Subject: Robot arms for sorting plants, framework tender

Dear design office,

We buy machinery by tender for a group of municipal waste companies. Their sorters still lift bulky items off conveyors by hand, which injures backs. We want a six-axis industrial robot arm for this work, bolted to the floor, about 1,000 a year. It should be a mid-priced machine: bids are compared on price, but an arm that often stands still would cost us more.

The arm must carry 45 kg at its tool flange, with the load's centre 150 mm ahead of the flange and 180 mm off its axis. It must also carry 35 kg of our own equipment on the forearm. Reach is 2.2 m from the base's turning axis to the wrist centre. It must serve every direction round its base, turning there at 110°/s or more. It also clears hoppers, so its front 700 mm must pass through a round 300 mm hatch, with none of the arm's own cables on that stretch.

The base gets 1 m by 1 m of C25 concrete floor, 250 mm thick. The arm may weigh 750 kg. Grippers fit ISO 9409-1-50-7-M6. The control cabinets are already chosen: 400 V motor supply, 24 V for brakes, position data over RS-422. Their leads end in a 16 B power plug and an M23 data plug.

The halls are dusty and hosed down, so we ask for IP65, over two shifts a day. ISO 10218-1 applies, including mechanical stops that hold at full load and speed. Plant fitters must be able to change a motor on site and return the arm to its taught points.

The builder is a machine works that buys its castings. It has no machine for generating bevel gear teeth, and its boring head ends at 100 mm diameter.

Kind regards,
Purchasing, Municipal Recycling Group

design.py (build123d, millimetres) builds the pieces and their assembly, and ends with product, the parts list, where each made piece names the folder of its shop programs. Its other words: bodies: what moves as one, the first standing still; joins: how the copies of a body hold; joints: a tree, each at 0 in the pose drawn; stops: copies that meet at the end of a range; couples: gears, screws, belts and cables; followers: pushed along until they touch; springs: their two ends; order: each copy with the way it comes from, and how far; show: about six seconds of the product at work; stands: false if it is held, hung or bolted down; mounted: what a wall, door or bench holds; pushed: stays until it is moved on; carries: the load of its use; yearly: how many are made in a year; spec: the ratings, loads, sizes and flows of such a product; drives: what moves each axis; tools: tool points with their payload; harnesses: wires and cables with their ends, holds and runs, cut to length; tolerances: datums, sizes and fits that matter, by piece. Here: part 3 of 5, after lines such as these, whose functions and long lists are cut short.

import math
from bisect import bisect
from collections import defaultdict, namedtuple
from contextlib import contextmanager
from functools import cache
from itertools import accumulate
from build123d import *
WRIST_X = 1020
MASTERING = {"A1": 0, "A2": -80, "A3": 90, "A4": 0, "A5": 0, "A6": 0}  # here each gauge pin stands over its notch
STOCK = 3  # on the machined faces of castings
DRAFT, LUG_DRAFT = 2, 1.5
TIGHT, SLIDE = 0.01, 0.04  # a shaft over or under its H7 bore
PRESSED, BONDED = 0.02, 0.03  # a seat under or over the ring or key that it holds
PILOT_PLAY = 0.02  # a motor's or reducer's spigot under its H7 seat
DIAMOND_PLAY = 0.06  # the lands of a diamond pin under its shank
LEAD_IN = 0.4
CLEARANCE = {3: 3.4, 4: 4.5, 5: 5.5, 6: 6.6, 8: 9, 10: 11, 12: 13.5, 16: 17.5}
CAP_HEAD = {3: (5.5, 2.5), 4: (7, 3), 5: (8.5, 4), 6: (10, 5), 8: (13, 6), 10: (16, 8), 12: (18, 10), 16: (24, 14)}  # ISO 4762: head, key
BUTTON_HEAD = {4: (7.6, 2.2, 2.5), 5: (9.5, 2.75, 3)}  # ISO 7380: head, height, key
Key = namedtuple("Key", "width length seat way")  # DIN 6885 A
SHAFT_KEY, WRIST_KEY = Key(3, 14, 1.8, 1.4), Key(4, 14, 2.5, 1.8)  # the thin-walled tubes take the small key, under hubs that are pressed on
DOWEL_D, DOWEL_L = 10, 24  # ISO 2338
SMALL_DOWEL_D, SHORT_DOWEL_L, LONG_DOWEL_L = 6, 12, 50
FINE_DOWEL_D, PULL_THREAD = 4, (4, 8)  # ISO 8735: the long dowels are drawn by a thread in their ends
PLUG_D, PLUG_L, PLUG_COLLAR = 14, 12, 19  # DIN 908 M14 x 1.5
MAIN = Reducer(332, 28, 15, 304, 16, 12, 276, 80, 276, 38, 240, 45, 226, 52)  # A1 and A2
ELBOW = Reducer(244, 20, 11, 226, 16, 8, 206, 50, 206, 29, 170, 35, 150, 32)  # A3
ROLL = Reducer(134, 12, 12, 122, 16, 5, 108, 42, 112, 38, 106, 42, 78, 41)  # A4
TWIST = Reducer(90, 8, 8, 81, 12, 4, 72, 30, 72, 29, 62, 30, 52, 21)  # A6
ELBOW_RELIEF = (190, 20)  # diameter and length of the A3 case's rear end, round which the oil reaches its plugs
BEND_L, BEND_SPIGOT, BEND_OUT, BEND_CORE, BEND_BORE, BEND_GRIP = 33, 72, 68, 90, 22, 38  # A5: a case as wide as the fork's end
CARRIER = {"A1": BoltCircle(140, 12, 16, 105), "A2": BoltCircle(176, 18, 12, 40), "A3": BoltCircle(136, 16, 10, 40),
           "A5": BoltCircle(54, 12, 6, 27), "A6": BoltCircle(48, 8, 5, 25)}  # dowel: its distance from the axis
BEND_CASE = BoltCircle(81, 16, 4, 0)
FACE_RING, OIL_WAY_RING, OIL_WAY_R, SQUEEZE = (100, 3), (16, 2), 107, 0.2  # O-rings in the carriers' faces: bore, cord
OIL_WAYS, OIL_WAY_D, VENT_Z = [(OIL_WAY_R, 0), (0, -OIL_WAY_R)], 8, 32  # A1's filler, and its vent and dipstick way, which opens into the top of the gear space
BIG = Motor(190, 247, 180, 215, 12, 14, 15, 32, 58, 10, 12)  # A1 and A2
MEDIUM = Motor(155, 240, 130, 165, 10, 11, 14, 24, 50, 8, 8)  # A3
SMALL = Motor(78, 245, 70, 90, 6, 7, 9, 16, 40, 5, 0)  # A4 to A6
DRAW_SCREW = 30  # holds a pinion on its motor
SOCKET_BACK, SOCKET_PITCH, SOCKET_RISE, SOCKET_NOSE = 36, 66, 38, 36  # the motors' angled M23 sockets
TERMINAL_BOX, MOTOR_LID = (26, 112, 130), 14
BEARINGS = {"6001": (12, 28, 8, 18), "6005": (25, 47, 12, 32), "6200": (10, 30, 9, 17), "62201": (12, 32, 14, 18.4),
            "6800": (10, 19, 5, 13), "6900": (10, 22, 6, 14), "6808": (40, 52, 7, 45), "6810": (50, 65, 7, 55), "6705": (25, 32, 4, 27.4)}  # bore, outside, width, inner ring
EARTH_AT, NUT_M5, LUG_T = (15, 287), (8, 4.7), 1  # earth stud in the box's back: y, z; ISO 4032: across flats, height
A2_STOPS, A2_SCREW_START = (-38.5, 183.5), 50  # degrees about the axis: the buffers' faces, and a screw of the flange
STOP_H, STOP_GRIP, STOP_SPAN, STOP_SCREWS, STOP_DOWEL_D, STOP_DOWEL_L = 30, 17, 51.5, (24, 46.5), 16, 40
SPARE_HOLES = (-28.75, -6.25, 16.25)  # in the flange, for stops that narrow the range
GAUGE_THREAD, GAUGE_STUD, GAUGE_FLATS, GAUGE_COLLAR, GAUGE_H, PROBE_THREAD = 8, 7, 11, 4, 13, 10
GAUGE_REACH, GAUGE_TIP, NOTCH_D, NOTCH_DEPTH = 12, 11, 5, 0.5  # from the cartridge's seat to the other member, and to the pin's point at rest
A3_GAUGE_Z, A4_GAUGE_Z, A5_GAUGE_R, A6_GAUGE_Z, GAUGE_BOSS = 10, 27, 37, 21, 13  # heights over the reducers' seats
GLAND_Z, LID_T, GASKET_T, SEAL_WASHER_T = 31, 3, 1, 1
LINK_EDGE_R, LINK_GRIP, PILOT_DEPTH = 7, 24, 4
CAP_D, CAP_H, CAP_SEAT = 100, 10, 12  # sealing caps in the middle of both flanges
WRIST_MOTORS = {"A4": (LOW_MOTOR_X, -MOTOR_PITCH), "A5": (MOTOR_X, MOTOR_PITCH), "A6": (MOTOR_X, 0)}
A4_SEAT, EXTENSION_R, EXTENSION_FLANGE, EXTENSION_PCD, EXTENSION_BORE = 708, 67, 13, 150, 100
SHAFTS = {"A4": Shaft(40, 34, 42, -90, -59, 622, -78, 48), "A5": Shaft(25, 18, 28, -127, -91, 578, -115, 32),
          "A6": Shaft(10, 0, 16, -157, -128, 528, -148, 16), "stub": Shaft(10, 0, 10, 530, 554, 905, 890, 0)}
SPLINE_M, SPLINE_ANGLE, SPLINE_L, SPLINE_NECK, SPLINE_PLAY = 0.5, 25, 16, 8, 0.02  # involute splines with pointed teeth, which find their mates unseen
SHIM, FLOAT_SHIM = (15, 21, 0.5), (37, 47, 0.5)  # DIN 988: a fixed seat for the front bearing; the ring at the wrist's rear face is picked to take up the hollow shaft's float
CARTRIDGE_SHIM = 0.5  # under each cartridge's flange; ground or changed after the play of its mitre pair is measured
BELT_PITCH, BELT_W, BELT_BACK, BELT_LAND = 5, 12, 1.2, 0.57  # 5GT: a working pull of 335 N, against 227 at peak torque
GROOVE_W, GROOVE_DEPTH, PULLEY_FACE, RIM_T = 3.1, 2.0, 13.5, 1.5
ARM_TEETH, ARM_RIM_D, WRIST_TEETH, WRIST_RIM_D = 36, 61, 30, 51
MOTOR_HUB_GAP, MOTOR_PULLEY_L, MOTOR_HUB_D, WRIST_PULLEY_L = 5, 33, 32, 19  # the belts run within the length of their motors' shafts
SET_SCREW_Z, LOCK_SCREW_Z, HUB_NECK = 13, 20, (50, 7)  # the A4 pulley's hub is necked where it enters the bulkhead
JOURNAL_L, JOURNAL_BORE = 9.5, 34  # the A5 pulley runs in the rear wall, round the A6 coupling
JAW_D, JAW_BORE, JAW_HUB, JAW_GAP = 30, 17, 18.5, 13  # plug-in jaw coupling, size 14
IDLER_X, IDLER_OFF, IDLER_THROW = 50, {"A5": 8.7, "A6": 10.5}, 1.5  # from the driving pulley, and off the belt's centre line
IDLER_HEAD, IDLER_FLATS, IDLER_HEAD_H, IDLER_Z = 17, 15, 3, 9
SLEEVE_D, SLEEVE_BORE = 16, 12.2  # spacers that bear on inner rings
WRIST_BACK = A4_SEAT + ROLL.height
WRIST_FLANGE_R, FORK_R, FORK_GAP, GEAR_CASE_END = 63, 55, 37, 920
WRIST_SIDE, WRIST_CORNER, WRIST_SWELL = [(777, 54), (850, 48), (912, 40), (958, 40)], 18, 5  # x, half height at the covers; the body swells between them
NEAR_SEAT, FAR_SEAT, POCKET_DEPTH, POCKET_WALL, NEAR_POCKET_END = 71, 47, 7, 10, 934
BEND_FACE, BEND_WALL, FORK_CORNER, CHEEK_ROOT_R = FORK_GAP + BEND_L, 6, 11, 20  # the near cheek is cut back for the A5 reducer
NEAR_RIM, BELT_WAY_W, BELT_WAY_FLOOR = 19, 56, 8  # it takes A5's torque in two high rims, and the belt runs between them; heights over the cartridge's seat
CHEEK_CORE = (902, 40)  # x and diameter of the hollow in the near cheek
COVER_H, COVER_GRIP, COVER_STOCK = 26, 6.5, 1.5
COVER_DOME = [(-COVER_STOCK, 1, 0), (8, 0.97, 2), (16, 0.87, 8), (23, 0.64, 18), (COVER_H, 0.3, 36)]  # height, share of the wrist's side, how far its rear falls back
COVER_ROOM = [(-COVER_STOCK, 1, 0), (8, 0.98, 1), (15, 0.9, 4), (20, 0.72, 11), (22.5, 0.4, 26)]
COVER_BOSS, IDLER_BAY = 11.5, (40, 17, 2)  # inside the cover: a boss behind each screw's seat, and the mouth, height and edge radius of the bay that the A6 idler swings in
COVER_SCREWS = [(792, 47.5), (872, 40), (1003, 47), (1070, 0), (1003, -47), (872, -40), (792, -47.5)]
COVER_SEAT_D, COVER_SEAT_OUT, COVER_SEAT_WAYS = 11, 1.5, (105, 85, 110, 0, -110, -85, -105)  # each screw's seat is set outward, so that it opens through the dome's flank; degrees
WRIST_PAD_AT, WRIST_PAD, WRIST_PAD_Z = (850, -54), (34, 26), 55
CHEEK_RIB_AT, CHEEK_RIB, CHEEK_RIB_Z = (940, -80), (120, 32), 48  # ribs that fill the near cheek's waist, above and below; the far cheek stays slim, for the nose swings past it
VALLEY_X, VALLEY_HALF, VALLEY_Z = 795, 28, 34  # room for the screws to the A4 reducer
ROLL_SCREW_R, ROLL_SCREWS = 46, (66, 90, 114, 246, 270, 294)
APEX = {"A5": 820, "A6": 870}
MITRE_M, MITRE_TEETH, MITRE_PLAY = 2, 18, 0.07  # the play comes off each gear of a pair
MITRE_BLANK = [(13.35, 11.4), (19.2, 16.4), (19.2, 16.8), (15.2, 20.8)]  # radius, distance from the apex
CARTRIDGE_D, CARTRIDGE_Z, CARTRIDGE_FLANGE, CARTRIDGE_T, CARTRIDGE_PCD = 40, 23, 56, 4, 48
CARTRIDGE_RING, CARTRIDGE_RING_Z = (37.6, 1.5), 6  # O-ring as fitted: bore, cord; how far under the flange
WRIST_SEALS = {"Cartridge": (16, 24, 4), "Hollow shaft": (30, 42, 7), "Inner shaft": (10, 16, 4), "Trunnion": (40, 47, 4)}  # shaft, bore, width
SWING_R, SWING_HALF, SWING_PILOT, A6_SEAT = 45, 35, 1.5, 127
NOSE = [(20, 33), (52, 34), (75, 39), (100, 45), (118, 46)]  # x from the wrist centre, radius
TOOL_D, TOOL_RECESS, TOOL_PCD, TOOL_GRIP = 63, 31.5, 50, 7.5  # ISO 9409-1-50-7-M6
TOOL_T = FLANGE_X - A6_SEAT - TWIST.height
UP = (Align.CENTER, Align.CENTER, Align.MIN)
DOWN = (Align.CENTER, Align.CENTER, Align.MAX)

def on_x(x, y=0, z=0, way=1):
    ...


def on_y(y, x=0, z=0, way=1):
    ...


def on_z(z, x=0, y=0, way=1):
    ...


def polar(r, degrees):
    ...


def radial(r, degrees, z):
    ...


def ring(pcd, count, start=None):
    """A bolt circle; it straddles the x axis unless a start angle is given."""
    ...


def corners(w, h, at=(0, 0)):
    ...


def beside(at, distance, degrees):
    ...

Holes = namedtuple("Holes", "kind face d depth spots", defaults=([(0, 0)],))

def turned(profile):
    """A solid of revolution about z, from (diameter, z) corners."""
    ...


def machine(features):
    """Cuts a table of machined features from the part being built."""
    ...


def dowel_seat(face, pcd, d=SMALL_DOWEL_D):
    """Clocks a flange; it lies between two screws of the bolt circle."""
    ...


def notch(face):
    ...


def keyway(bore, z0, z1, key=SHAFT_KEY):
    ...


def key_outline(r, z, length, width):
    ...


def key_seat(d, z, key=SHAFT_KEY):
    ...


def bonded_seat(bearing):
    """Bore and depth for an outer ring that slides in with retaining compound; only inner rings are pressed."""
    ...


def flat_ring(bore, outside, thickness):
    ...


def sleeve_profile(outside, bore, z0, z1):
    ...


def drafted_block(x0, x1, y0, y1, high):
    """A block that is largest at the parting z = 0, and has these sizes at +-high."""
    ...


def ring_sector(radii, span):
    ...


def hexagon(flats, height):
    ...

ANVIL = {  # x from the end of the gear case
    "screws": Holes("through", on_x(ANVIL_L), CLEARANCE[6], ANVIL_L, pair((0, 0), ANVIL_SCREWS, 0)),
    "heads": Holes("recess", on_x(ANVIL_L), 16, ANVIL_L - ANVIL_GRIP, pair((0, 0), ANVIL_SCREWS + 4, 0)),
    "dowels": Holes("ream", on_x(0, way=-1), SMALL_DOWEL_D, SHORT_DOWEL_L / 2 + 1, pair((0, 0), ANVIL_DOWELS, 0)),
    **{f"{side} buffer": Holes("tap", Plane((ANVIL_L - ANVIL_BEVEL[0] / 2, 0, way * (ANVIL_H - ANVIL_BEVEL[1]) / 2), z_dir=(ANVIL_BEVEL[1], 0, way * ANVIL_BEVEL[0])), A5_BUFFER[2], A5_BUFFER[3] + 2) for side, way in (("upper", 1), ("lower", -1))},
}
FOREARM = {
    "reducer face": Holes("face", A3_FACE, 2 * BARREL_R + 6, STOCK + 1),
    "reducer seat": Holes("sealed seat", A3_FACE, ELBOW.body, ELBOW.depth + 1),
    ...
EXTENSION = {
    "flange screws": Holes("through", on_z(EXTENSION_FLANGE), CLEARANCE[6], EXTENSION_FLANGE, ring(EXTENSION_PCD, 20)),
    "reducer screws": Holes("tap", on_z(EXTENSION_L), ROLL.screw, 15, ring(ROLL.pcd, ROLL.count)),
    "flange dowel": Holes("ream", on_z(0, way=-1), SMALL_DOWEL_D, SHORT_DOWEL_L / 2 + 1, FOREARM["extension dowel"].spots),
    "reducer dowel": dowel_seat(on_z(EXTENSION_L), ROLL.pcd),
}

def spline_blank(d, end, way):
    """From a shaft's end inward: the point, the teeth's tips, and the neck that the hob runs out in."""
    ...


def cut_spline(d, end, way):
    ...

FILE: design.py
MOTOR_KEY = Key(SMALL.key, 16, 3, 2.3)
MOTOR_PULLEY = {"set screw": Holes("tap through", radial(MOTOR_HUB_D / 2, 0, SET_SCREW_Z), 4, 7)}


def jaw_hub(bore, key, turn):
    with BuildPart() as hub:
        add(turned(sleeve_profile(JAW_D, bore, -JAW_HUB, 0)))
        keyway(bore, -JAW_HUB, 0, key)
        for angle in (turn, turn + 180):
            extrude(ring_sector((JAW_BORE / 2, JAW_D / 2 - 0.5), 45).rotate(Axis.Z, angle), amount=JAW_GAP - 1.5, dir=(0, 0, 1))
    return hub.part


def make_coupling_spider():
    with BuildPart() as spider:
        Cylinder(JAW_BORE / 2 - 0.2, JAW_GAP, align=UP)
        for angle in range(45, 360, 90):
            extrude(ring_sector((JAW_BORE / 2 - 1, JAW_D / 2 - 0.5), 45).rotate(Axis.Z, angle), amount=JAW_GAP, dir=(0, 0, 1))
    return spider.part


def pulley_d(teeth):
    """Over the teeth."""
    return round(teeth * BELT_PITCH / math.pi - 2 * BELT_LAND, 2)


def grooves(teeth, z):
    with BuildSketch(on_z(z)) as slots:
        with PolarLocations(pulley_d(teeth) / 2 - GROOVE_DEPTH + 3, teeth):
            SlotOverall(6, GROOVE_W)
    extrude(slots.sketch, amount=PULLEY_FACE, mode=Mode.SUBTRACT)


def pulley_outside(teeth, rim, hub, nose, length):
    """From the hub's end: a nose that bears on an inner ring, the hub, one rim, the toothed face."""
    face = length - PULLEY_FACE
    neck = [(HUB_NECK[0], 1), HUB_NECK, (hub, HUB_NECK[1])] if hub > HUB_NECK[0] else [(hub, 1)]
    return [(nose, 0), (nose, 1), *neck, (hub, face - RIM_T), (rim, face - RIM_T), (rim, face), (pulley_d(teeth), face), (pulley_d(teeth), length)]


Pulley = namedtuple("Pulley", "teeth rim hub nose length bore recess recess_depth key journal", defaults=(0,))
BELT_BACK_X = {axis: WRIST_MOTORS[axis][0] + MOTOR_HUB_GAP + MOTOR_PULLEY_L - PULLEY_FACE for axis in ("A4", "A5")}  # the rear end of the toothed faces
PULLEY_NOSE_X = {"A4": SHAFTS["A4"].shoulder - BEARINGS["6808"][2], "A5": SHAFTS["A5"].shoulder - BEARINGS["6005"][2]}
PULLEYS = {
    "motor": Pulley(ARM_TEETH, ARM_RIM_D, MOTOR_HUB_D, MOTOR_HUB_D - 2, MOTOR_PULLEY_L, SMALL.shaft - TIGHT, 0, 0, MOTOR_KEY),
    "A4": Pulley(ARM_TEETH, ARM_RIM_D, 54, 45, PULLEY_NOSE_X["A4"] - BELT_BACK_X["A4"], SHAFTS["A4"].d, bonded_seat("6005")[0], SHAFTS["A5"].shoulder - BELT_BACK_X["A4"], SHAFT_KEY),
    "A5": Pulley(ARM_TEETH, ARM_RIM_D, 42, 31, PULLEY_NOSE_X["A5"] - BELT_BACK_X["A5"], SHAFTS["A5"].d - PRESSED, bonded_seat("6200")[0], SHAFTS["A6"].shoulder - BELT_BACK_X["A5"], SHAFT_KEY, JOURNAL_L),
    "wrist": Pulley(WRIST_TEETH, WRIST_RIM_D, 24, 18, WRIST_PULLEY_L, BEARINGS["6001"][0], 0, 0, WRIST_KEY),
}
PULLEY_LOCK = {"set screw": Holes("tap through", radial(PULLEYS["A4"].hub / 2, 180, LOCK_SCREW_Z), 4, (PULLEYS["A4"].hub - PULLEYS["A4"].bore) / 2 + 0.5)}


def pulley_journal(p):
    """From the toothed face outward."""
    d, end = BEARINGS["6810"][0] + PRESSED, p.length + p.journal
    return [(d, p.length), (d, end - 1), (d - 2 * LEAD_IN, end)] if p.journal else []


def pulley_inside(p):
    """From the toothed end."""
    mouth, end, floor, c = JOURNAL_BORE if p.journal else p.recess or p.bore, p.length + p.journal, p.length - p.recess_depth, LEAD_IN
    seat = floor + BEARINGS["6200"][2]
    room = [(mouth, seat + 1), (p.recess, seat)] if p.journal else []
    step = [(p.recess, floor), (p.bore, floor)] if p.recess else []
    return [(mouth + 2 * c, end), (mouth, end - c), *room, *step, (p.bore, c), (p.bore + 2 * c, 0)]


def pulley(p, features={}):
    with BuildPart() as wheel:
        add(turned(pulley_outside(*p[:5]) + pulley_journal(p) + pulley_inside(p)))
        grooves(p.teeth, p.length - PULLEY_FACE)
        keyway(p.bore, 0, p.length, p.key)
        machine(features)
    return wheel.part


def make_motor_pulley():
    return pulley(PULLEYS["motor"], MOTOR_PULLEY)


def make_outer_shaft_pulley():
    return pulley(PULLEYS["A4"], PULLEY_LOCK)


def make_middle_shaft_pulley():
    return pulley(PULLEYS["A5"])


def make_wrist_pulley():
    return pulley(PULLEYS["wrist"])


def make_pulley_rim():
    with BuildPart() as rim:
        Cylinder(WRIST_RIM_D / 2, RIM_T, align=UP)
        Hole(CLEARANCE[5] / 2)
    return rim.part


IDLER_TOP = IDLER_Z + BEARINGS["62201"][2] + IDLER_HEAD_H
IDLER_STUD = [(11, 0.5), (BEARINGS["62201"][0] - TIGHT, 1), (BEARINGS["62201"][0] - TIGHT, IDLER_TOP - IDLER_HEAD_H), (IDLER_HEAD, IDLER_TOP - IDLER_HEAD_H), (IDLER_HEAD, IDLER_TOP)]
IDLER = {"screw": Holes("through", on_z(IDLER_TOP, IDLER_THROW), CLEARANCE[5], IDLER_TOP - IDLER_STUD[0][1])}


def make_idler_stud():
    """Turned on its screw by the flats, it tensions a wrist belt; the screw then clamps bearing and sleeve."""
    with BuildPart() as stud:
        add(turned([(0, IDLER_STUD[0][1]), *IDLER_STUD, (0, IDLER_TOP)]))
        Box(2 * IDLER_HEAD, IDLER_FLATS, 3 * IDLER_TOP, mode=Mode.INTERSECT)
        machine(IDLER)
    return stud.part

def spacer_sleeve(length):
    return flat_ring(SLEEVE_BORE, SLEEVE_D, length)


def make_idler_sleeve():
    return spacer_sleeve(IDLER_Z)


# ================================================================ Mitre gears and their cartridges; z runs from the cones' apex
def mitre_gap():
    """The corners of one tooth gap at the back cone, from tip to tip; its flanks are involutes of the equivalent spur gear."""
    cone = MITRE_M * MITRE_TEETH / math.sqrt(2)
    base, half = cone * math.cos(math.radians(20)), []
    involute = lambda r: math.tan(a := math.acos(min(base / r, 1))) - a
    for height in (1.2, 0.9, 0.6, 0.3, 0, -0.25, -0.5, -0.75, -1.25):
        r = cone + height * MITRE_M
        angle = math.sqrt(2) * ((math.pi * MITRE_M / 2 + MITRE_PLAY) / (2 * cone) + involute(r) - involute(cone))
        point = Vector(r * math.cos(angle), r * math.sin(angle), 2 * cone - r)
        half.append(point * (cone * math.sqrt(2) / (point.X + point.Z)))
    return half + [Vector(p.X, -p.Y, p.Z) for p in half[::-1]]


def mitre_teeth():
    toe, heel = ([p * f for p in mitre_gap()] for f in (0.5, 1.03))
    flanks = [[toe[k - 1], toe[k], heel[k], heel[k - 1]] for k in range(len(toe))]
    gap = Solid(Shell([Face(Wire.make_polygon(points)) for points in (toe, heel, *flanks)])).fix()
    with PolarLocations(0, MITRE_TEETH):
        add(gap, mode=Mode.SUBTRACT)


def shaft_end(seat):
    """The thread that holds a pulley on a cartridge's shaft."""
    return {"end screw": Holes("tap", on_z(seat + CARTRIDGE_T + WRIST_PULLEY_L - 0.5), 5, 11.5)}


def pulley_key(seat):
    """Where the middle of the key lies on a cartridge's shaft."""
    return seat + CARTRIDGE_T + WRIST_PULLEY_L / 2 - 0.5


def mitre_shaft_shank(seat):
    d, back, end = BEARINGS["6001"][0], MITRE_BLANK[-1][1], shaft_end(seat)["end screw"].face.origin.Z
    return [(17, back), (17, CARTRIDGE_Z), (d + TIGHT, CARTRIDGE_Z), (d + TIGHT, seat + CARTRIDGE_T - 0.5), (d - SLIDE, seat + CARTRIDGE_T - 0.5), (d - SLIDE, end - 0.5), (d - 1, end)]


def mitre_shaft(seat):
    shank = mitre_shaft_shank(seat)
    with BuildPart() as gear:
        add(turned([(0, MITRE_BLANK[0][1]), *((2 * r, z) for r, z in MITRE_BLANK), *shank, (0, shank[-1][1])]))
        mitre_teeth()
        key_seat(BEARINGS["6001"][0], pulley_key(seat), WRIST_KEY)
        machine(shaft_end(seat))
    return gear.part


def make_long_mitre_shaft():
    return mitre_shaft(NEAR_SEAT)


def make_short_mitre_shaft():
    return mitre_shaft(FAR_SEAT)


PINION_END = APEX["A5"] - SHAFTS["A5"].x1 - 7  # it enters its coupling 5 after the inner shaft
PINION_SEAT, PINION_BORE = APEX["A5"] - WRIST_BACK - 2 - FLOAT_SHIM[2] - 2 * BEARINGS["6005"][2], 12
PINION_SPLINE = spline_blank(SHAFTS["A5"].d, PINION_END, -1)
PINION_SHANK = [(WRIST_SEALS["Hollow shaft"][0], MITRE_BLANK[-1][1] + 0.2), (WRIST_SEALS["Hollow shaft"][0], PINION_SEAT), (25 + TIGHT, PINION_SEAT), (25 + TIGHT, PINION_SEAT + 25),
                (25 - TIGHT, PINION_SEAT + 25), (25 - TIGHT, PINION_SPLINE[-1][1] - 1), (25 - SPLINE_M, PINION_SPLINE[-1][1])]  # behind its spline it floats in the A4 input's bearing


def pinion_mouth():
    """From the hollow shaft's end: the seats of the inner shaft's bearing and seal."""
    (seat, width), (_, seal, seal_width) = bonded_seat("6800"), WRIST_SEALS["Inner shaft"]
    floor = PINION_END - width - seal_width - 1
    return [(seat + 2 * LEAD_IN, PINION_END), (seat, PINION_END - LEAD_IN), (seat, PINION_END - width), (seal, PINION_END - width), (seal, floor), (PINION_BORE, floor)]


def make_hollow_mitre_shaft():
    with BuildPart() as gear:
        add(turned([(PINION_BORE, MITRE_BLANK[0][1]), *((2 * r, z) for r, z in MITRE_BLANK), *PINION_SHANK, *PINION_SPLINE[::-1], *pinion_mouth()]))
        mitre_teeth()
        cut_spline(SHAFTS["A5"].d, PINION_END, -1)
    return gear.part


MITRE_HUB = [(16, MITRE_BLANK[-1][1]), (16, 28), (12.5, 28), (12.5, 29)]  # its nose bears on the front bearing's inner ring


def make_mitre_gear():
    d, front, back, c = SHAFTS["stub"].d, MITRE_BLANK[0][1], MITRE_HUB[-1][1], LEAD_IN
    with BuildPart() as gear:
        add(turned([(d, front + c), (d + 2 * c, front), *((2 * r, z) for r, z in MITRE_BLANK), *MITRE_HUB, (d, back)]))
        mitre_teeth()
        keyway(d, front, back)
    return gear.part


def cartridge_holes(seat):
    return {"screws": Holes("through", on_z(seat + CARTRIDGE_T), CLEARANCE[3], CARTRIDGE_T, ring(CARTRIDGE_PCD, 4))}


def cartridge_profile(seat):
    """Both bearings slide into H7 seats against shoulders; the shaft seal lies behind the outer one."""
    (_, bore, width, _), (_, seal, seal_width) = BEARINGS["6001"], WRIST_SEALS["Cartridge"]
    d, z0, z1, c = CARTRIDGE_D - 0.01, CARTRIDGE_Z, seat + CARTRIDGE_T, LEAD_IN
    floor = z1 - width - seal_width - 1
    outside = [(d - 2 * c, z0), (d, z0 + 1), (d, seat + CARTRIDGE_SHIM), (CARTRIDGE_FLANGE, seat + CARTRIDGE_SHIM), (CARTRIDGE_FLANGE, z1)]
    inside = [(bore + 2 * c, z1), (bore, z1 - c), (bore, z1 - width), (seal, z1 - width), (seal, floor), (seal - 1, floor), (seal - 1, z0 + width), (bore, z0 + width), (bore, z0 + c), (bore + 2 * c, z0)]
    return outside, inside


CARTRIDGE_GROOVE = 2


def cartridge(seat):
    with BuildPart() as sleeve:
        add(turned(sum(cartridge_profile(seat), [])))
        with Locations((0, 0, seat - CARTRIDGE_RING_Z - CARTRIDGE_GROOVE / 2)):
            add(flat_ring(CARTRIDGE_RING[0], CARTRIDGE_FLANGE, CARTRIDGE_GROOVE), mode=Mode.SUBTRACT)
        machine(cartridge_holes(seat))
    return sleeve.part


def make_long_cartridge():
    return cartridge(NEAR_SEAT)


def make_short_cartridge():
    return cartridge(FAR_SEAT)


def make_cartridge_shim():
    with BuildPart() as shim:
        add(flat_ring(CARTRIDGE_D + 1, CARTRIDGE_FLANGE, CARTRIDGE_SHIM))
        with Locations(ring(CARTRIDGE_PCD, 4)):
            Hole(CLEARANCE[3] / 2)
    return shim.part


def make_long_sleeve():
    return spacer_sleeve(NEAR_SEAT + CARTRIDGE_T - CARTRIDGE_Z - 2 * BEARINGS["6001"][2])


def make_short_sleeve():
    return spacer_sleeve(FAR_SEAT + CARTRIDGE_T - CARTRIDGE_Z - 2 * BEARINGS["6001"][2])


# ================================================================ Wrist
def wrist_side(way):
    """The seat of the cartridges, and the cover's face, on the near (-1) or far (1) side."""
    seat, rim = (FAR_SEAT, POCKET_DEPTH) if way > 0 else (NEAR_SEAT, NEAR_RIM)
    return on_y(way * seat, way=way), on_y(way * (seat + rim), way=way)


ROLL_SPOTS = [polar(ROLL_SCREW_R, a) for a in ROLL_SCREWS]
WRIST_REAR, GEAR_ROOM_END = on_x(WRIST_BACK, way=-1), SHAFTS["stub"].x1 - BEARINGS["6900"][2]
BEND_BACK = on_y(-BEND_FACE - BEND_WALL, WRIST_X, way=-1)
WRIST = {
    "rear face": Holes("face", WRIST_REAR, 2 * WRIST_FLANGE_R + 10, STOCK + 3),
    "gear room": Holes("recess", WRIST_REAR, 41, GEAR_ROOM_END - WRIST_BACK),
    "seal seat": Holes("recess", on_x(APEX["A5"] - PINION_SEAT, way=-1), *WRIST_SEALS["Hollow shaft"][1:]),
    "dowel": Holes("ream", WRIST_REAR, SMALL_DOWEL_D, SHORT_DOWEL_L / 2 + 1, [(ROLL_SCREW_R, 0)]),
    "rear bearing seat": Holes("seat", WRIST_REAR, BEARINGS["6005"][1], APEX["A5"] - PINION_SEAT - WRIST_BACK),
    "front bearing seat": Holes("ream", on_x(GEAR_ROOM_END, way=-1), bonded_seat("6900")[0], BEARINGS["6900"][2] + SHIM[2]),
    "front relief": Holes("recess", on_x(SHAFTS["stub"].x1 + SHIM[2], way=-1), 18, 1.5),
    "reducer screws": Holes("through", WRIST_REAR, CLEARANCE[8], VALLEY_X - WRIST_BACK, ROLL_SPOTS),
    "near face": Holes("face", wrist_side(-1)[1], (340, 150), STOCK + 3, [(925, 0)]),
    "far face": Holes("face", Plane((930, FAR_SEAT + POCKET_DEPTH, 0), x_dir=(0, 0, 1), z_dir=(0, 1, 0)), (130, 316), STOCK + 3),
    "near cover screws": Holes("tap", wrist_side(-1)[1], 4, 10, COVER_SCREWS),
    "far cover screws": Holes("tap", wrist_side(1)[1], 4, 10, COVER_SCREWS),
    "near cartridge seat": Holes("sealed seat", wrist_side(-1)[0], CARTRIDGE_D, NEAR_SEAT - 4, [(APEX["A5"], 0)]),
    "near cartridge screws": Holes("tap", on_y(-NEAR_SEAT, APEX["A5"], way=-1), 3, 7, ring(CARTRIDGE_PCD, 4)),
    "A5 reducer seat": Holes("seat", BEND_BACK, BEND_SPIGOT, BEND_WALL + 1),
    "A5 screw heads": Holes("recess", wrist_side(-1)[1], 2 * (FORK_R - POCKET_WALL), NEAR_SEAT + NEAR_RIM - BEND_FACE - BEND_WALL, [(WRIST_X, 0)]),
    "A5 reducer screws": Holes("through", BEND_BACK, CLEARANCE[BEND_CASE.screw], BEND_WALL, ring(*BEND_CASE[:2])),
    **{f"{axis} idler screw": Holes("tap", wrist_side(way)[0], 5, 10, [(APEX[axis] + IDLER_X - IDLER_THROW, -IDLER_OFF[axis])]) for axis, way in (("A5", -1), ("A6", 1))},
    "far cartridge seat": Holes("sealed seat", wrist_side(1)[0], CARTRIDGE_D, FAR_SEAT - 4, [(APEX["A6"], 0)]),
    "far cartridge screws": Holes("tap", on_y(FAR_SEAT, APEX["A6"]), 3, 7, ring(CARTRIDGE_PCD, 4)),
    "trunnion seat": Holes("sealed seat", on_y(FAR_SEAT, WRIST_X), CARTRIDGE_D, FAR_SEAT - FORK_GAP + 1),
    "trunnion screws": Holes("tap", on_y(FAR_SEAT, WRIST_X), 3, 7, ring(CARTRIDGE_PCD, 4)),
    **{f"{name} seat": Holes("face", on_z(way * (VALLEY_Z - 1), 845, way=way), 22, STOCK) for name, way in (("filler", 1), ("drain", -1))},
    **{name: Holes("tap through", on_z(way * (VALLEY_Z - 1), 845, way=way), PLUG_D, 15) for name, way in (("filler", 1), ("drain", -1))},
    "A5 gauge": Holes("tap through", on_y(FAR_SEAT, WRIST_X + A5_GAUGE_R), GAUGE_THREAD, FAR_SEAT - FORK_GAP),
    "anvil screws": Holes("tap", on_x(GEAR_CASE_END), 6, 12, ANVIL["screws"].spots),
    "anvil dowels": Holes("ream", on_x(GEAR_CASE_END), SMALL_DOWEL_D - PRESSED, SHORT_DOWEL_L / 2 + 0.5, ANVIL["dowels"].spots),
}


def wrist_outline(plane, inset=0, swell=0):
    """The side of the wrist: high over the gears, slim along the belts, round at A5."""
    neck = beside((WRIST_X, 0), FORK_R, 108)
    knee = (neck[0] - (neck[1] - WRIST_SIDE[-1][1]) / math.tan(math.radians(18)), WRIST_SIDE[-1][1])
    upper = [*((x, z + swell) for x, z in WRIST_SIDE[:-1]), knee, neck]
    with BuildSketch(plane) as outline:
        with BuildLine():
            Polyline(*upper[::-1], (upper[0][0] - 1.2, 0), *((x, -z) for x, z in upper))
            ThreePointArc((neck[0], -neck[1]), (WRIST_X + FORK_R, 0), neck)
        make_face()
        fillet(vertices().filter_by_position(Axis.X, WRIST_SIDE[1][0] - 1, knee[0] + 1), 80)
        fillet(vertices().group_by(Axis.X)[1], WRIST_CORNER + (inset > 1) * 2)
        if inset:
            offset(amount=-inset)
    return outline.sketch


def wrist_contour(plane, share=1, back=0, front=0, inset=0):
    """The wrist's side as one curve, at a share of its height, and drawn in at its two ends."""
    side, (x0, x1) = wrist_outline(Plane.XY, inset).wire(), (WRIST_SIDE[0][0] + inset, WRIST_X + FORK_R - inset)
    start, count = side.param_at_point((x1, 0, 0)), 64
    spots = [side @ ((start + k / count) % 1) for k in range(count)]
    points = [plane.from_local_coords((p.X + (back * (x1 - p.X) - front * (p.X - x0)) / (x1 - x0), share * p.Y)) for p in spots]
    return Face(Wire([Edge.make_spline(points, periodic=True, parameters=list(range(count + 1)))]))


def belt_pocket(way):
    """Round the pulleys; the near one ends before the A5 reducer's wall."""
    with BuildSketch(wrist_side(way)[0]) as pocket:
        add(wrist_outline(Plane.XY, POCKET_WALL))
        if way < 0:
            split(bisect_by=on_x(NEAR_POCKET_END), keep=Keep.BOTTOM)
            fillet(vertices().group_by(Axis.X)[-1], POCKET_WALL)
    return pocket.sketch


BELT_WAY = on_y(-NEAR_SEAT - BELT_WAY_FLOOR, NEAR_POCKET_END, way=-1)


def fork_gap(stock=0):
    """The room between the cheeks, seen along z."""
    step, end = WRIST_X - FORK_R - CHEEK_ROOT_R, WRIST_X + FORK_R + 30
    with BuildSketch() as gap:
        Polygon((GEAR_CASE_END, FORK_GAP), (GEAR_CASE_END, -FORK_GAP), (step, -FORK_GAP), (step, -BEND_FACE), (end, -BEND_FACE), (end, FORK_GAP), align=None)
        root, *others = vertices().sort_by_distance((step, -BEND_FACE, 0))
        fillet(others, FORK_CORNER)
        fillet(vertices().sort_by_distance(root)[0], CHEEK_ROOT_R)
        if stock:
            offset(amount=-stock)
    return gap.sketch


@cache
def wrist_casting():
    near, far = -NEAR_SEAT - NEAR_RIM - 2, FAR_SEAT + POCKET_DEPTH + 2
    high = 70
    with BuildPart() as wrist:
        loft([wrist_outline(on_y(y), swell=swell) for y, swell in ((near - 3, -1), ((near + far) / 2, WRIST_SWELL), (far + 3, -1))])
        with BuildSketch(on_x(WRIST_BACK + 12)):  # from the round flange into the case
            Circle(WRIST_FLANGE_R)
        with BuildSketch(on_x(WRIST_SIDE[1][0], (near + far) / 2)):
            Circle(WRIST_SIDE[1][1] + WRIST_SWELL - 3)
        loft(ruled=True)
        with Locations(on_x(WRIST_BACK + 12)):
            Cylinder(WRIST_FLANGE_R, 20, align=DOWN)
        with BuildSketch(on_z(WRIST_PAD_Z, *WRIST_PAD_AT)):  # low pad on the near cheek
            RectangleRounded(*WRIST_PAD, 4)
        extrude(amount=-10, taper=-20)
        for way in (1, -1):  # ribs along the near cheek's edges
            with BuildSketch(on_z(way * CHEEK_RIB_Z, *CHEEK_RIB_AT, way)):
                RectangleRounded(*CHEEK_RIB, 4)
            extrude(amount=-12, taper=-20)
        add(drafted_block(WRIST_BACK - 2, WRIST_X + 2 * FORK_R, near, far, high), mode=Mode.INTERSECT)
        for way in (1, -1):
            loft([fork_gap(STOCK + 1), Pos(0, 0, way * high) * fork_gap(STOCK - 1)], ruled=True, mode=Mode.SUBTRACT)
            with BuildSketch(on_z(way * VALLEY_Z, VALLEY_X + STOCK + 100, way=way)):
                RectangleRounded(200, 2 * VALLEY_HALF, 3)
            extrude(amount=high - VALLEY_Z, taper=-DRAFT, mode=Mode.SUBTRACT)
    return wrist.part


def wrist_room():
    with BuildPart() as room:
        with Locations(on_y(-FAR_SEAT, CHEEK_CORE[0], way=-1)):
            Cylinder(CHEEK_CORE[1] / 2, 60, align=UP)
    return room.part


def make_wrist_body():
    with BuildPart() as wrist:
        add(wrist_casting())
        add(wrist_room(), mode=Mode.SUBTRACT)
        extrude(fork_gap(), amount=WRIST_FLANGE_R, both=True, mode=Mode.SUBTRACT)
        for way in (1, -1):
            seat = wrist_side(way)[0]
            extrude(belt_pocket(way), amount=NEAR_RIM + 10, dir=seat.z_dir, mode=Mode.SUBTRACT)  # belt pocket
            with BuildSketch(on_z(way * VALLEY_Z, VALLEY_X + 5, way=way)):  # seat of the screws' heads
                SlotOverall(2 * VALLEY_HALF + 8, 10, rotation=90)
            extrude(amount=40, mode=Mode.SUBTRACT)
        with BuildSketch(BELT_WAY):
            Rectangle(2 * (WRIST_X - NEAR_POCKET_END), BELT_WAY_W)
        extrude(amount=NEAR_RIM, mode=Mode.SUBTRACT)
        machine(WRIST)
    return wrist.part


COVER = {
    "joint face": Holes("face", on_z(0, way=-1), (340, 150), STOCK, [(925, 0)]),
    "screws": Holes("through", on_z(COVER_GRIP), CLEARANCE[4], COVER_GRIP, COVER_SCREWS),
    "screw seats": Holes("recess", on_z(COVER_H), COVER_SEAT_D, COVER_H - COVER_GRIP, [beside(spot, COVER_SEAT_OUT, way) for spot, way in zip(COVER_SCREWS, COVER_SEAT_WAYS)]),
}


def cover_contours(levels, inset=0):
    return [wrist_contour(on_z(z), share, back, (FORK_R - inset) * (1 - share), inset) for z, share, back in levels]


def cover_room():
    with BuildPart() as room:
        with BuildSketch(on_z(-COVER_STOCK)):
            with Locations(WRIST["A6 idler screw"].spots):
                Circle(IDLER_BAY[0] / 2)
        extrude(amount=COVER_STOCK + IDLER_BAY[1], taper=3)
        fillet(room.edges().sort_by(Axis.Z)[-1], IDLER_BAY[2])
        loft(cover_contours(COVER_ROOM, POCKET_WALL - 1))
        with Locations([(*spot, -COVER_STOCK) for spot in COVER_SCREWS]):
            Cone(COVER_BOSS / 2, COVER_BOSS / 2 + 1, COVER_H, align=UP, mode=Mode.SUBTRACT)
    return room.part


def cover_casting():
    with BuildPart() as cover:
        loft(cover_contours(COVER_DOME))
        add(cover_room(), mode=Mode.SUBTRACT)
    return cover.part


def make_wrist_cover():
    with BuildPart() as cover:
        add(cover_casting())
        machine(COVER)
    return cover.part


def make_wrist_gasket():
    with BuildPart() as gasket:
        extrude(wrist_outline(Plane.XY, 0.5), amount=GASKET_T, dir=(0, 0, 1))
        extrude(wrist_outline(Plane.XY, POCKET_WALL), amount=GASKET_T, dir=(0, 0, 1), mode=Mode.SUBTRACT)
        with Locations(COVER_SCREWS):
            Hole(CLEARANCE[4] / 2)
    return gasket.part


SWING_FRONT, SWING_NEAR, SWING_FAR = on_x(A6_SEAT), on_y(-SWING_HALF, way=-1), on_y(SWING_HALF)
BEND_SPOTS = ring(*CARRIER["A5"][:2])  # the two places nearest the nose take dowels
SWING = {
    "front face": Holes("face", SWING_FRONT, 100, STOCK + 2),
    "reducer seat": Holes("seat", SWING_FRONT, TWIST.body, TWIST.depth + 1),
    "flange room": Holes("recess", SWING_FRONT, CARTRIDGE_FLANGE + 1, A6_SEAT - NEAR_SEAT),
    "cartridge seat": Holes("sealed seat", on_x(NEAR_SEAT), CARTRIDGE_D, NEAR_SEAT),
    "cartridge screws": Holes("tap", on_x(NEAR_SEAT), 3, 7, ring(CARTRIDGE_PCD, 4)),
    "reducer screws": Holes("tap", SWING_FRONT, TWIST.screw, 9.5, ring(TWIST.pcd, TWIST.count)),
    "reducer dowel": dowel_seat(SWING_FRONT, TWIST.pcd, FINE_DOWEL_D),
    "near face": Holes("face", SWING_NEAR, 2 * SWING_R + 8, STOCK + 2),
    "carrier pilot": Holes("seat", SWING_NEAR, BEND_OUT, SWING_PILOT),
    "carrier screws": Holes("tap", SWING_NEAR.offset(-SWING_PILOT), CARRIER["A5"].screw, 14, BEND_SPOTS[1:-1]),
    "carrier dowels": Holes("ream", SWING_NEAR.offset(-SWING_PILOT), SMALL_DOWEL_D, LONG_DOWEL_L - BEND_GRIP + 1, [BEND_SPOTS[0], BEND_SPOTS[-1]]),
    "far face": Holes("face", SWING_FAR, 2 * SWING_R + 8, STOCK + 2),
    "bearing seat": Holes("seat", SWING_FAR, BEARINGS["6808"][1] + BONDED, BEARINGS["6808"][2]),
    "gear room": Holes("recess", SWING_FAR, WRIST_SEALS["Trunnion"][1], SWING_HALF + 8),
    "oil plug": Holes("tap through", on_x(-SWING_R, 4, way=-1), PLUG_D, 23),
    "A5 notch": notch(on_y(SWING_HALF, A5_GAUGE_R)),
}


@cache
def swing_casting():
    side = SWING_HALF + 2
    with BuildPart() as swing:
        with BuildSketch(Plane.XY):  # barrel about A5
            with BuildLine():
                FilletPolyline((0, -side - 1), (-SWING_R, -side - 1), (-SWING_R, side + 1), (0, side + 1), radius=9)
                Line((0, side + 1), (0, -side - 1))
            make_face()
        revolve(axis=Axis.Y)
        add(drafted_block(-2 * SWING_R, 2 * SWING_R, 0.5 - side, side - 0.5, 50), mode=Mode.INTERSECT)
        with BuildSketch(Plane.XZ):  # nose
            with BuildLine():
                Spline(*NOSE, tangents=((1, 0), (1, 0)))
                Polyline(NOSE[-1], (A6_SEAT + 4, NOSE[-1][1]), (A6_SEAT + 4, 0), (NOSE[0][0], 0), NOSE[0])
            make_face()
        revolve(axis=Axis.X)
        add(drafted_block(-2 * SWING_R, A6_SEAT + 2, -2 * SWING_R, 2 * SWING_R, 50), mode=Mode.INTERSECT)
    return swing.part


def make_swing_housing():
    with BuildPart() as swing:
        add(swing_casting())
        machine(SWING)
    return swing.part


TOOL_SPIGOT = TWIST.bore + 1
TOOL_PROFILE = [(TOOL_SPIGOT - 1, -2), (TOOL_SPIGOT - SLIDE, -1.5), (TOOL_SPIGOT - SLIDE, 0), (TOOL_D - 1, 0), (TOOL_D - 0.02, 0.5), (TOOL_D - 0.02, TOOL_T - 1), (TOOL_D - 2, TOOL_T)]
TOOL = {
    "recess": Holes("seat", on_z(TOOL_T), TOOL_RECESS, 6),
    "tool threads": Holes("tap through", on_z(TOOL_T), 6, TOOL_T, ring(TOOL_PCD, 8, 90)[1:]),
    "pin hole": Holes("ream", on_z(TOOL_T), SMALL_DOWEL_D, TOOL_T + 1, ring(TOOL_PCD, 8, 90)[:1]),  # the tool's pin in front, the carrier's dowel behind
    "screw seats": Holes("recess", on_z(TOOL_T), 9, TOOL_T - TOOL_GRIP, ring(*CARRIER["A6"][:2])),
    "screws": Holes("through", on_z(TOOL_GRIP), CLEARANCE[CARRIER["A6"].screw], TOOL_GRIP, ring(*CARRIER["A6"][:2])),
}


def make_tool_flange():
    with BuildPart() as flange:
        add(turned([(0, -2), *TOOL_PROFILE, (0, TOOL_T)]))
        machine(TOOL)
    return flange.part


# ================================================================ Bought units: reducers
def reducer_steps(r):
    """Heights between which the case holds the carrier on its two main bearings."""
    return -0.7 * r.depth, r.thick / 2


O_RING_Z, O_RING_CORD = -10, 3
O_RING_GROOVE = 2 * (1 - SQUEEZE) * O_RING_CORD  # off the pilot's diameter


def case_holes(axis):
    """What the robot's maker has had added to a reducer's case."""
    if axis == "A2":
        spots = lambda angles: [polar(MAIN.pcd / 2, a - A2_SCREW_START + 180 / MAIN.count) for a in angles]
        return {"stop dowels": Holes("ream", on_z(MAIN.thick), STOP_DOWEL_D - PRESSED, STOP_DOWEL_L / 2, spots(a + way * sum(STOP_SCREWS) / 2 for a, way in zip(A2_STOPS, (-1, 1)))),
                "spare holes": Holes("ream", on_z(MAIN.thick), DOWEL_D, 20, spots(SPARE_HOLES))}
    if axis == "A5":
        return {"screws": Holes("tap", on_z(BEND_FACE), BEND_CASE.screw, 11, ring(*BEND_CASE[:2]))}
    if seat := {"A3": FOREARM, "A4": EXTENSION, "A6": SWING}.get(axis, {}).get("reducer dowel"):
        holes = {"dowel": Holes("ream", on_z(0, way=-1), seat.d + PRESSED, seat.depth, seat.spots)}
        if axis == "A3":
            return holes | {"notch": notch(radial(ELBOW.flange / 2, 180 + MASTERING["A3"], A3_GAUGE_Z))}
        return holes | {"gauge": Holes("tap through", carrier_holes(axis)["notch"].face.offset(GAUGE_REACH), GAUGE_THREAD, GAUGE_REACH)}
    return {}


def reducer_case(r, axis):
    (low, high), pilot, holes = reducer_steps(r), r.body - PILOT_PLAY, case_holes(axis)
    groove = [(pilot, O_RING_Z - 2), (r.body - O_RING_GROOVE, O_RING_Z - 2), (r.body - O_RING_GROOVE, O_RING_Z + 2), (pilot, O_RING_Z + 2)] if axis in FACE_RINGS else []
    end = ELBOW_RELIEF[1] - r.depth if r is ELBOW else -r.depth
    relief = [(ELBOW_RELIEF[0], -r.depth), (ELBOW_RELIEF[0], end)] if r is ELBOW else []
    with BuildPart() as case:
        add(turned([(0.86 * r.body + 0.6, -r.depth), *relief, (r.body - 2, end), (pilot, end + 1), *groove, (pilot, 0), (r.flange, 0), (r.flange, r.thick - 0.5), (r.flange - 1, r.thick),
                    (r.collar, r.thick), (r.collar, r.neck), (r.out + 0.6, r.neck), (r.out + 0.6, high - 0.2), (r.core + 0.2, high - 0.2), (r.core + 0.2, low + 0.2), (0.86 * r.body + 0.6, low + 0.2)]))
        if "gauge" in holes:
            with Locations(holes["gauge"].face):
                Cylinder(GAUGE_BOSS / 2, GAUGE_REACH - 1, align=DOWN)
        if r.grip < r.thick:
            machine({"heads": Holes("recess", on_z(r.thick), CAP_HEAD[r.screw][0] + 1.5, r.thick - r.grip, ring(r.pcd, r.count))})
        machine({"screws": Holes("through", on_z(r.thick), CLEARANCE[r.screw], r.thick, ring(r.pcd, r.count))} | holes)
    return case.part


def carrier_holes(axis):
    if axis == "A4":
        return {"screws": Holes("tap through", on_z(ROLL.height), 8, 18, ROLL_SPOTS), "notch": notch(radial(ROLL.out / 2, 0, A4_GAUGE_Z)),
                "dowel": Holes("ream", on_z(ROLL.height), SMALL_DOWEL_D - PRESSED, SHORT_DOWEL_L / 2, WRIST["dowel"].spots)}
    bolts, face = CARRIER[axis], on_z({"A3": ELBOW, "A6": TWIST}.get(axis, MAIN).height)
    if axis == "A5":  # screws and dowels pass through the carrier's posts, which stand in windows of the cycloid discs
        return {"screws": Holes("through", on_z(BEND_FRONT + BEND_GRIP), CLEARANCE[bolts.screw], BEND_GRIP, SWING["carrier screws"].spots),
                "dowel": Holes("ream", on_z(BEND_FRONT + BEND_GRIP), SMALL_DOWEL_D - TIGHT, BEND_GRIP, SWING["carrier dowels"].spots)}
    holes = {"screws": Holes("tap through", face, bolts.screw, bolts.screw + 12, ring(*bolts[:2]))}
    if axis == "A6":
        return holes | {"dowel": Holes("ream", face, SMALL_DOWEL_D - PRESSED, SHORT_DOWEL_L / 2, [(0, bolts.dowel)]), "notch": notch(radial(TWIST.out / 2, 0, A6_GAUGE_Z))}
    holes["dowel"] = Holes("ream", face, DOWEL_D - PRESSED, DOWEL_L / 2, [(-bolts.dowel, 0)])
    if axis == "A1":
        holes["oil ways"] = Holes("through", face, OIL_WAY_D, MAIN.height + MAIN.depth, OIL_WAYS)
        holes["vent"] = Holes("through", on_y(OIL_WAYS[1][1] + 1, 0, VENT_Z, -1), OIL_WAY_D - 2, OIL_WAY_R)
    return holes


FACE_RINGS = {axis: [("Carrier O ring", (0, 0), FACE_RING)] for axis in ("A1", "A2", "A3")}
FACE_RINGS["A1"] += [("Oil way O ring", spot, OIL_WAY_RING) for spot in OIL_WAYS]


def reducer_carrier(r, axis, nose=None):
    (low, high), back, bottom = reducer_steps(r), 0.86 * r.body, 1 - r.depth
    with BuildPart() as carrier:
        add(turned([(r.bore, bottom), (back, bottom), (back, low), (r.core, low), (r.core, high), (r.out - SLIDE, high), (r.out - SLIDE, r.height - 0.5), (r.out - 1, r.height), *(nose or [(r.bore, r.height)])]))
        for _, spot, (bore, cord) in FACE_RINGS.get(axis, []):
            with BuildSketch(on_z(r.height, *spot)):
                Circle(bore / 2 + 1.15 * cord)
                Circle(bore / 2 - 0.15 * cord, mode=Mode.SUBTRACT)
            extrude(amount=(SQUEEZE - 1) * cord, mode=Mode.SUBTRACT)
        machine(carrier_holes(axis))
    return carrier.part


def make_a1_reducer_case():
    return reducer_case(MAIN, "A1")


def make_a2_reducer_case():
    return reducer_case(MAIN, "A2")


def make_a1_reducer_carrier():
    return reducer_carrier(MAIN, "A1")


def make_a2_reducer_carrier():
    return reducer_carrier(MAIN, "A2")


def make_a3_reducer_case():
    return reducer_case(ELBOW, "A3")


def make_a3_reducer_carrier():
    return reducer_carrier(ELBOW, "A3")


def make_a4_reducer_case():
    return reducer_case(ROLL, "A4")


CAM_D, CAM_Z = 70, (-26, -10)  # the room of the input's two eccentrics with their rollers


def make_a4_reducer_carrier():
    pilot = BEARINGS["6005"][1] - SLIDE
    room = [(ROLL.bore, CAM_Z[1] + 0.1), (CAM_D + 0.2, CAM_Z[1] + 0.1), (CAM_D + 0.2, CAM_Z[0] - 0.1), (ROLL.bore, CAM_Z[0] - 0.1)]
    return reducer_carrier(ROLL, "A4", [(pilot, ROLL.height), (pilot, ROLL.height + 2), (ROLL.bore, ROLL.height + 2), *room])


BEND_FRONT, BEND_BEARING = SWING_HALF - SWING_PILOT, (FORK_GAP + 4, FORK_GAP + 16)  # z runs from the wrist centre


def make_a5_reducer_case():
    (low, high), spigot, end = BEND_BEARING, BEND_SPIGOT - SLIDE, BEND_FACE + BEND_WALL
    with BuildPart() as case:
        add(turned([(BEND_OUT + 0.6, FORK_GAP), (2 * FORK_R - 2, FORK_GAP), (2 * FORK_R, FORK_GAP + 1), (2 * FORK_R, BEND_FACE - 1), (2 * FORK_R - 2, BEND_FACE), (spigot, BEND_FACE), (spigot, end - 0.5),
                    (spigot - 1, end), (BEND_OUT - 2, end), (BEND_OUT - 2, high + 0.2), (BEND_CORE + 0.2, high + 0.2), (BEND_CORE + 0.2, low - 0.2), (BEND_OUT + 0.6, low - 0.2)]))
        machine(case_holes("A5"))
    return case.part


def make_a5_reducer_carrier():
    (low, high), pilot, back = BEND_BEARING, BEND_OUT - SLIDE, BEND_FRONT + BEND_GRIP
    with BuildPart() as carrier:
        add(turned([(BEND_BORE, BEND_FRONT), (pilot - 0.6, BEND_FRONT), (pilot, BEND_FRONT + 0.3), (pilot, low), (BEND_CORE, low), (BEND_CORE, high), (BEND_OUT - 2.6, high), (BEND_OUT - 2.6, back), (BEND_BORE, back)]))
        machine(carrier_holes("A5"))
    return carrier.part


def make_a6_reducer_case():
    return reducer_case(TWIST, "A6")


def make_a6_reducer_carrier():
    return reducer_carrier(TWIST, "A6", [(TOOL_SPIGOT, TWIST.height), (TOOL_SPIGOT, TWIST.height - 3), (TWIST.bore, TWIST.height - 3)])


def shaft_thread(m):
    """DIN 332 centre hole."""
    return {"draw screw": Holes("tap", on_z(m.reach), m.thread, 2 * m.thread)} if m.thread else {}


def pinion_web(m):
    return DRAW_SCREW - 1.5 * m.thread


def pinion(m, hub, shank, length):
    """A reducer's input pinion, from the motor's face; its teeth lie inside the unit."""
    bore, head, seat = m.shaft + TIGHT, CAP_HEAD[m.thread][0] + 2, m.reach + pinion_web(m)
    with BuildPart() as shaft:
        add(turned([(bore, 5), (hub, 5), (hub, m.reach + 8), (shank, m.reach + 18), (shank, length - 2), (shank - 4, length), (head, length), (head, seat),
                    (CLEARANCE[m.thread], seat), (CLEARANCE[m.thread], m.reach), (bore, m.reach)]))
        keyway(m.shaft, 5, m.reach, Key(m.key, m.reach, 5, 3.3))
    return shaft.part


def make_a1_reducer_pinion():
    return pinion(BIG, 50, 50, 190)


def make_a2_reducer_pinion():
    return pinion(BIG, 50, 49, 140)

def make_a3_reducer_pinion():
    return pinion(MEDIUM, 40, 30, 168)


A4_INPUT_END = on_z(SHAFTS["A4"].x1 + 2 - A4_SEAT, way=-1)


def make_a4_reducer_input():
    d, z0, top = SHAFTS["A4"].d, A4_INPUT_END.origin.Z, ROLL.height - 3
    end = spline_blank(d, z0, 1)
    with BuildPart() as shaft:
        add(turned([(30, z0), *end, (d - SLIDE, end[-1][1]), (d - SLIDE, top), (30, top)]))
        add(turned(sleeve_profile(CAM_D, 32, *CAM_Z)))
        cut_spline(d, z0, 1)
        machine({"bearing seat": Holes("seat", A4_INPUT_END, *bonded_seat("6705"))})
    return shaft.part


def make_a5_reducer_input():
    d, shoulder, end = BEARINGS["6001"][0] - SLIDE, NEAR_SEAT + CARTRIDGE_T, shaft_end(NEAR_SEAT)["end screw"].face.origin.Z
    with BuildPart() as shaft:
        add(turned([(0, FORK_GAP), (BEND_BORE - 0.2, FORK_GAP), (BEND_BORE - 0.2, shoulder), (d, shoulder), (d, end - 0.5), (d - 1, end), (0, end)]))
        key_seat(BEARINGS["6001"][0], pulley_key(NEAR_SEAT), WRIST_KEY)
        machine(shaft_end(NEAR_SEAT))
    return shaft.part


A6_WEB = 3


def make_a6_reducer_input():
    d, z0 = BEARINGS["6001"][0], NEAR_SEAT + CARTRIDGE_T - A6_SEAT
    web, top = z0 + WRIST_PULLEY_L, TWIST.height - 5
    with BuildPart() as shaft:
        add(turned([(d, z0), (18, z0), (18, z0 + 1), (TWIST.bore - 0.2, z0 + 2), (TWIST.bore - 0.2, top), (11, top), (11, web + A6_WEB), (CLEARANCE[5], web + A6_WEB), (CLEARANCE[5], web), (d, web)]))
        keyway(d, z0, web, WRIST_KEY)
    return shaft.part


# ================================================================ Bought units: servo motors; z = 0 is the flange face
def motor_sockets(m):
    """Mouth and way out of the power socket and of the resolver socket."""
    out = m.side / 2 + SOCKET_RISE
    if m is SMALL:
        return [((out, way * 17, SOCKET_BACK + SOCKET_NOSE - m.length), (0, 0, 1)) for way in (-1, 1)]
    return [((out + TERMINAL_BOX[0], SOCKET_NOSE, SOCKET_BACK + k * SOCKET_PITCH - m.length), (0, 1, 0)) for k in (1, 0)]


def motor_inside(m):
    """Diameter of the stator's bore, and where winding, brake and resolver end."""
    return round(0.52 * m.side), -round(0.1 * m.length), -round(0.6 * m.length), -round(0.78 * m.length), -round(0.94 * m.length)


def motor_housing(m):
    bore, front, winding, brake, back = motor_inside(m)
    notch, cap = m.pcd / math.sqrt(8) - CAP_HEAD[m.screw][0] / 2 - 1, round(0.27 * m.length)
    with BuildPart() as motor:
        with BuildSketch():
            RectangleRounded(m.side, m.side, 0.08 * m.side)
            with Locations(ring(m.pcd, 4)):
                Circle(CLEARANCE[m.screw] / 2, mode=Mode.SUBTRACT)
        extrude(amount=-m.flange)
        seams = [m.length - cap] + [m.length - MOTOR_LID] * (m is not SMALL)  # between frame, rear cap and lid
        levels = [m.flange, *(z for seam in seams for z in (seam - 2, seam)), m.length]
        for k, (z, end) in enumerate(zip(levels, levels[1:])):
            side = m.side - (4 if k % 2 else 1)
            with BuildSketch(on_z(-z)):
                Rectangle(side, side)
                with Locations(corners(2 * notch + m.side, 2 * notch + m.side)):  # flutes that lead to the flange screws
                    RectangleRounded(m.side, m.side, m.screw, mode=Mode.SUBTRACT)
            extrude(amount=z - end)
        chamfer([edge for edge in motor.faces().sort_by(Axis.Z)[0].edges() if edge.length > m.side / 2], 0.04 * m.side)
        Cylinder((m.pilot - PILOT_PLAY) / 2, PILOT_DEPTH, align=UP)
        for y, z, length in ((notch - m.screw, -m.length, 0.3 * cap), (m.screw - notch, cap - m.length - 2 * m.screw, 2 * m.screw)):  # the rear cap's screws in their notches
            with Locations(Rot(0, 0, 90 * (m is not SMALL)) * Pos(-m.side / 2, y, z)):
                Box(2 * m.screw, 1.4 * m.screw, length, align=UP, mode=Mode.SUBTRACT)
                with Locations((0.55 * m.screw, 0, length)):
                    Cylinder(0.35 * m.screw, m.screw / 2, align=DOWN)
        if m is not SMALL:
            with Locations((0, 0, -m.length)):  # cap over the shaft's end
                Cylinder(24, 18, align=DOWN)
            with BuildSketch(on_x(m.side / 2 - 1, 0, SOCKET_BACK + SOCKET_PITCH / 2 + 4 - m.length)):
                RectangleRounded(min(TERMINAL_BOX[1], 2 * notch - 4), TERMINAL_BOX[2], 10)
            extrude(amount=TERMINAL_BOX[0] + 1, taper=6)
        for mouth, way in motor_sockets(m):
            knee = Vector(mouth) - Vector(way) * SOCKET_NOSE
            with Locations(Plane(knee, z_dir=(1, 0, 0))):
                Cone(9.5 if m is SMALL else 15, 9, SOCKET_RISE + 3, align=DOWN)
            socket = turned([(0, -14), (18, -14), (26, -9), (26, SOCKET_NOSE - 13), (23, SOCKET_NOSE - 13), (23, SOCKET_NOSE), (0, SOCKET_NOSE)])
            with Locations(Plane(knee, z_dir=way)):
                add(socket)
        add(turned([(0, 4), (m.shaft + 0.2, 4), (m.shaft + 0.2, front), (bore, front), (bore, winding), (0.7 * m.side, winding), (0.7 * m.side, brake), (bore, brake), (bore, back), (0, back)]), mode=Mode.SUBTRACT)
    return motor.part


def motor_rotor(m):
    bore, front, winding, _, back = motor_inside(m)
    with BuildPart() as rotor:
        add(turned([(0, m.reach), (m.shaft - 1, m.reach), (m.shaft, m.reach - 0.5), (m.shaft, front - 0.3), (bore - 1, front - 0.3), (bore - 1, winding + 0.3), (m.shaft, winding + 0.3), (m.shaft, back + 1), (0, back + 1)]))
        extrude(key_outline(m.shaft / 2 + 2, round(0.66 * m.reach), round(0.55 * m.reach), m.key), amount=-4)
        machine(shaft_thread(m))
    return rotor.part


def motor_brake(m):
    _, _, winding, brake, _ = motor_inside(m)
    return turned(sleeve_profile(0.7 * m.side, m.shaft + 0.2, brake, winding))


def motor_resolver(m):
    bore, _, _, brake, back = motor_inside(m)
    return turned(sleeve_profile(bore, m.shaft + 0.6, back + 4, brake - 10))


# ================================================================ Bought standard parts
def bearing_ring(name, outer):
    bore, outside, width, land = BEARINGS[name]
    race = [(d + 0.1 * outer, f * width) for d, f in ((land, 0.3), (land - 0.8, 0.35), (land - 0.8, 0.65), (land, 0.7))]  # the balls are drawn with the outer ring
    profile = sleeve_profile(outside, land + 0.1, 0, width) if outer else sleeve_profile(land, bore, 0, width)
    return turned(profile[:7] + race[::-1] + profile[7:] if outer else profile[:3] + race + profile[3:])


def socket_screw(head, height, key, d, length, top):
    with BuildPart() as screw:
        add(turned([(0, -length), (d - 1, -length), (d, 0.5 - length), (d, 0), (head, 0), (head, height - top[1]), (top[0], height), (0, height)]))
        with BuildSketch(on_z(height)):
            RegularPolygon(key / 2, 6, major_radius=False)
        extrude(amount=-0.55 * max(height, d / 1.5), mode=Mode.SUBTRACT)
    return screw.part


@cache
def cap_screw(d, length):
    head, key = CAP_HEAD[d]
    return socket_screw(head, d, key, d, length, (head - d / 5, d / 10))


def button_screw(d, length):
    head, height, key = BUTTON_HEAD[d]
    return socket_screw(head, height, key, d, length, (0.5 * head, 0.75 * height))


def set_screw(d, length):
    return socket_screw(d, 0, d / 2, d, length, (d, 0))


def make_oil_plug():
    return socket_screw(PLUG_COLLAR, 3, 6, PLUG_D, PLUG_L, (PLUG_COLLAR - 1, 0.5))


def make_drain_plug():
    return set_screw(PLUG_D, 10)


def diamond_pin(d, length):
    """Its upper half bears across y only, so that it clocks a flange without fighting the spigot."""
    with BuildPart() as pin:
        add(dowel(d, length))
        with BuildSketch(on_z(length / 2)):
            Circle(d)
            with BuildSketch(mode=Mode.SUBTRACT):
                Circle((d - DIAMOND_PLAY) / 2)
                Polygon((0.36 * d, 0), (0, 0.66 * d), (-0.36 * d, 0), (0, -0.66 * d), align=None, mode=Mode.INTERSECT)
        extrude(amount=length, mode=Mode.SUBTRACT)
    return pin.part


def dowel(d, length):
    with BuildPart() as pin:
        Cylinder(d / 2, length, align=UP)
        chamfer(pin.edges().filter_by(GeomType.CIRCLE), d / 10)
    return pin.part


def make_long_dowel():
    with BuildPart() as pin:
        add(dowel(SMALL_DOWEL_D, LONG_DOWEL_L))
        machine({"pulling thread": Holes("tap", on_z(LONG_DOWEL_L), *PULL_THREAD)})
    return pin.part


def parallel_key(size):
    with BuildPart() as key:
        with BuildSketch():
            SlotOverall(size.length, size.width)
        extrude(amount=size.width)
    return key.part


def stud_buffer(d, height, thread, length):
    with BuildPart() as buffer:
        Cylinder(d / 2, height, align=UP)
        fillet(buffer.edges().sort_by(Axis.Z)[-1], d / 12)
        Cylinder(thread / 2, length, align=DOWN)
    return buffer.part


def make_sealing_cap():
    return turned([(0, CAP_H - 2), (CAP_D - 5, CAP_H - 2), (CAP_D - 5, 0), (CAP_D - 1, 0), (CAP_D, 1), (CAP_D, CAP_H - 1), (CAP_D - 2, CAP_H), (0, CAP_H)])


def make_anchor_stud():
    return turned([(0, 0), (18, 0), (20, -1), (20, -60), (0, -60)])  # the 170 that are bonded into the concrete are left off


def make_anchor_washer():
    return turned([(21, 0), (37, 0), (37, 3), (21, 3)])


def hex_nut(d, flats, height):
    with BuildPart() as nut:
        hexagon(flats, height)
        add(turned([(d, 0), (flats, 0), (1.2 * flats, flats / 15), (1.2 * flats, height - flats / 15), (flats, height), (d, height)]), mode=Mode.INTERSECT)
    return nut.part


def make_anchor_nut():
    return hex_nut(20, 30, 18)


def make_earth_nut():
    return hex_nut(5, *NUT_M5)


def shaft_seal(shaft, bore, width):  # drawn as fitted: free, its coat is 0.3 over the bore and its lip 1 under the shaft
    t = min(bore - shaft, 16) / 8  # its wall
    return turned([(shaft + 1.5 * t, 0), (bore, 0), (bore, width), (bore - 2 * t, width), (bore - 2 * t, t), (shaft + 3 * t, t), (shaft + 3 * t, width - t / 2), (shaft + t, width - t / 2), (shaft, width - 1.25 * t)])


def o_ring(bore, cord):
    with BuildPart() as seal:
        Torus((bore + cord) / 2, cord / 2)
    return seal.part
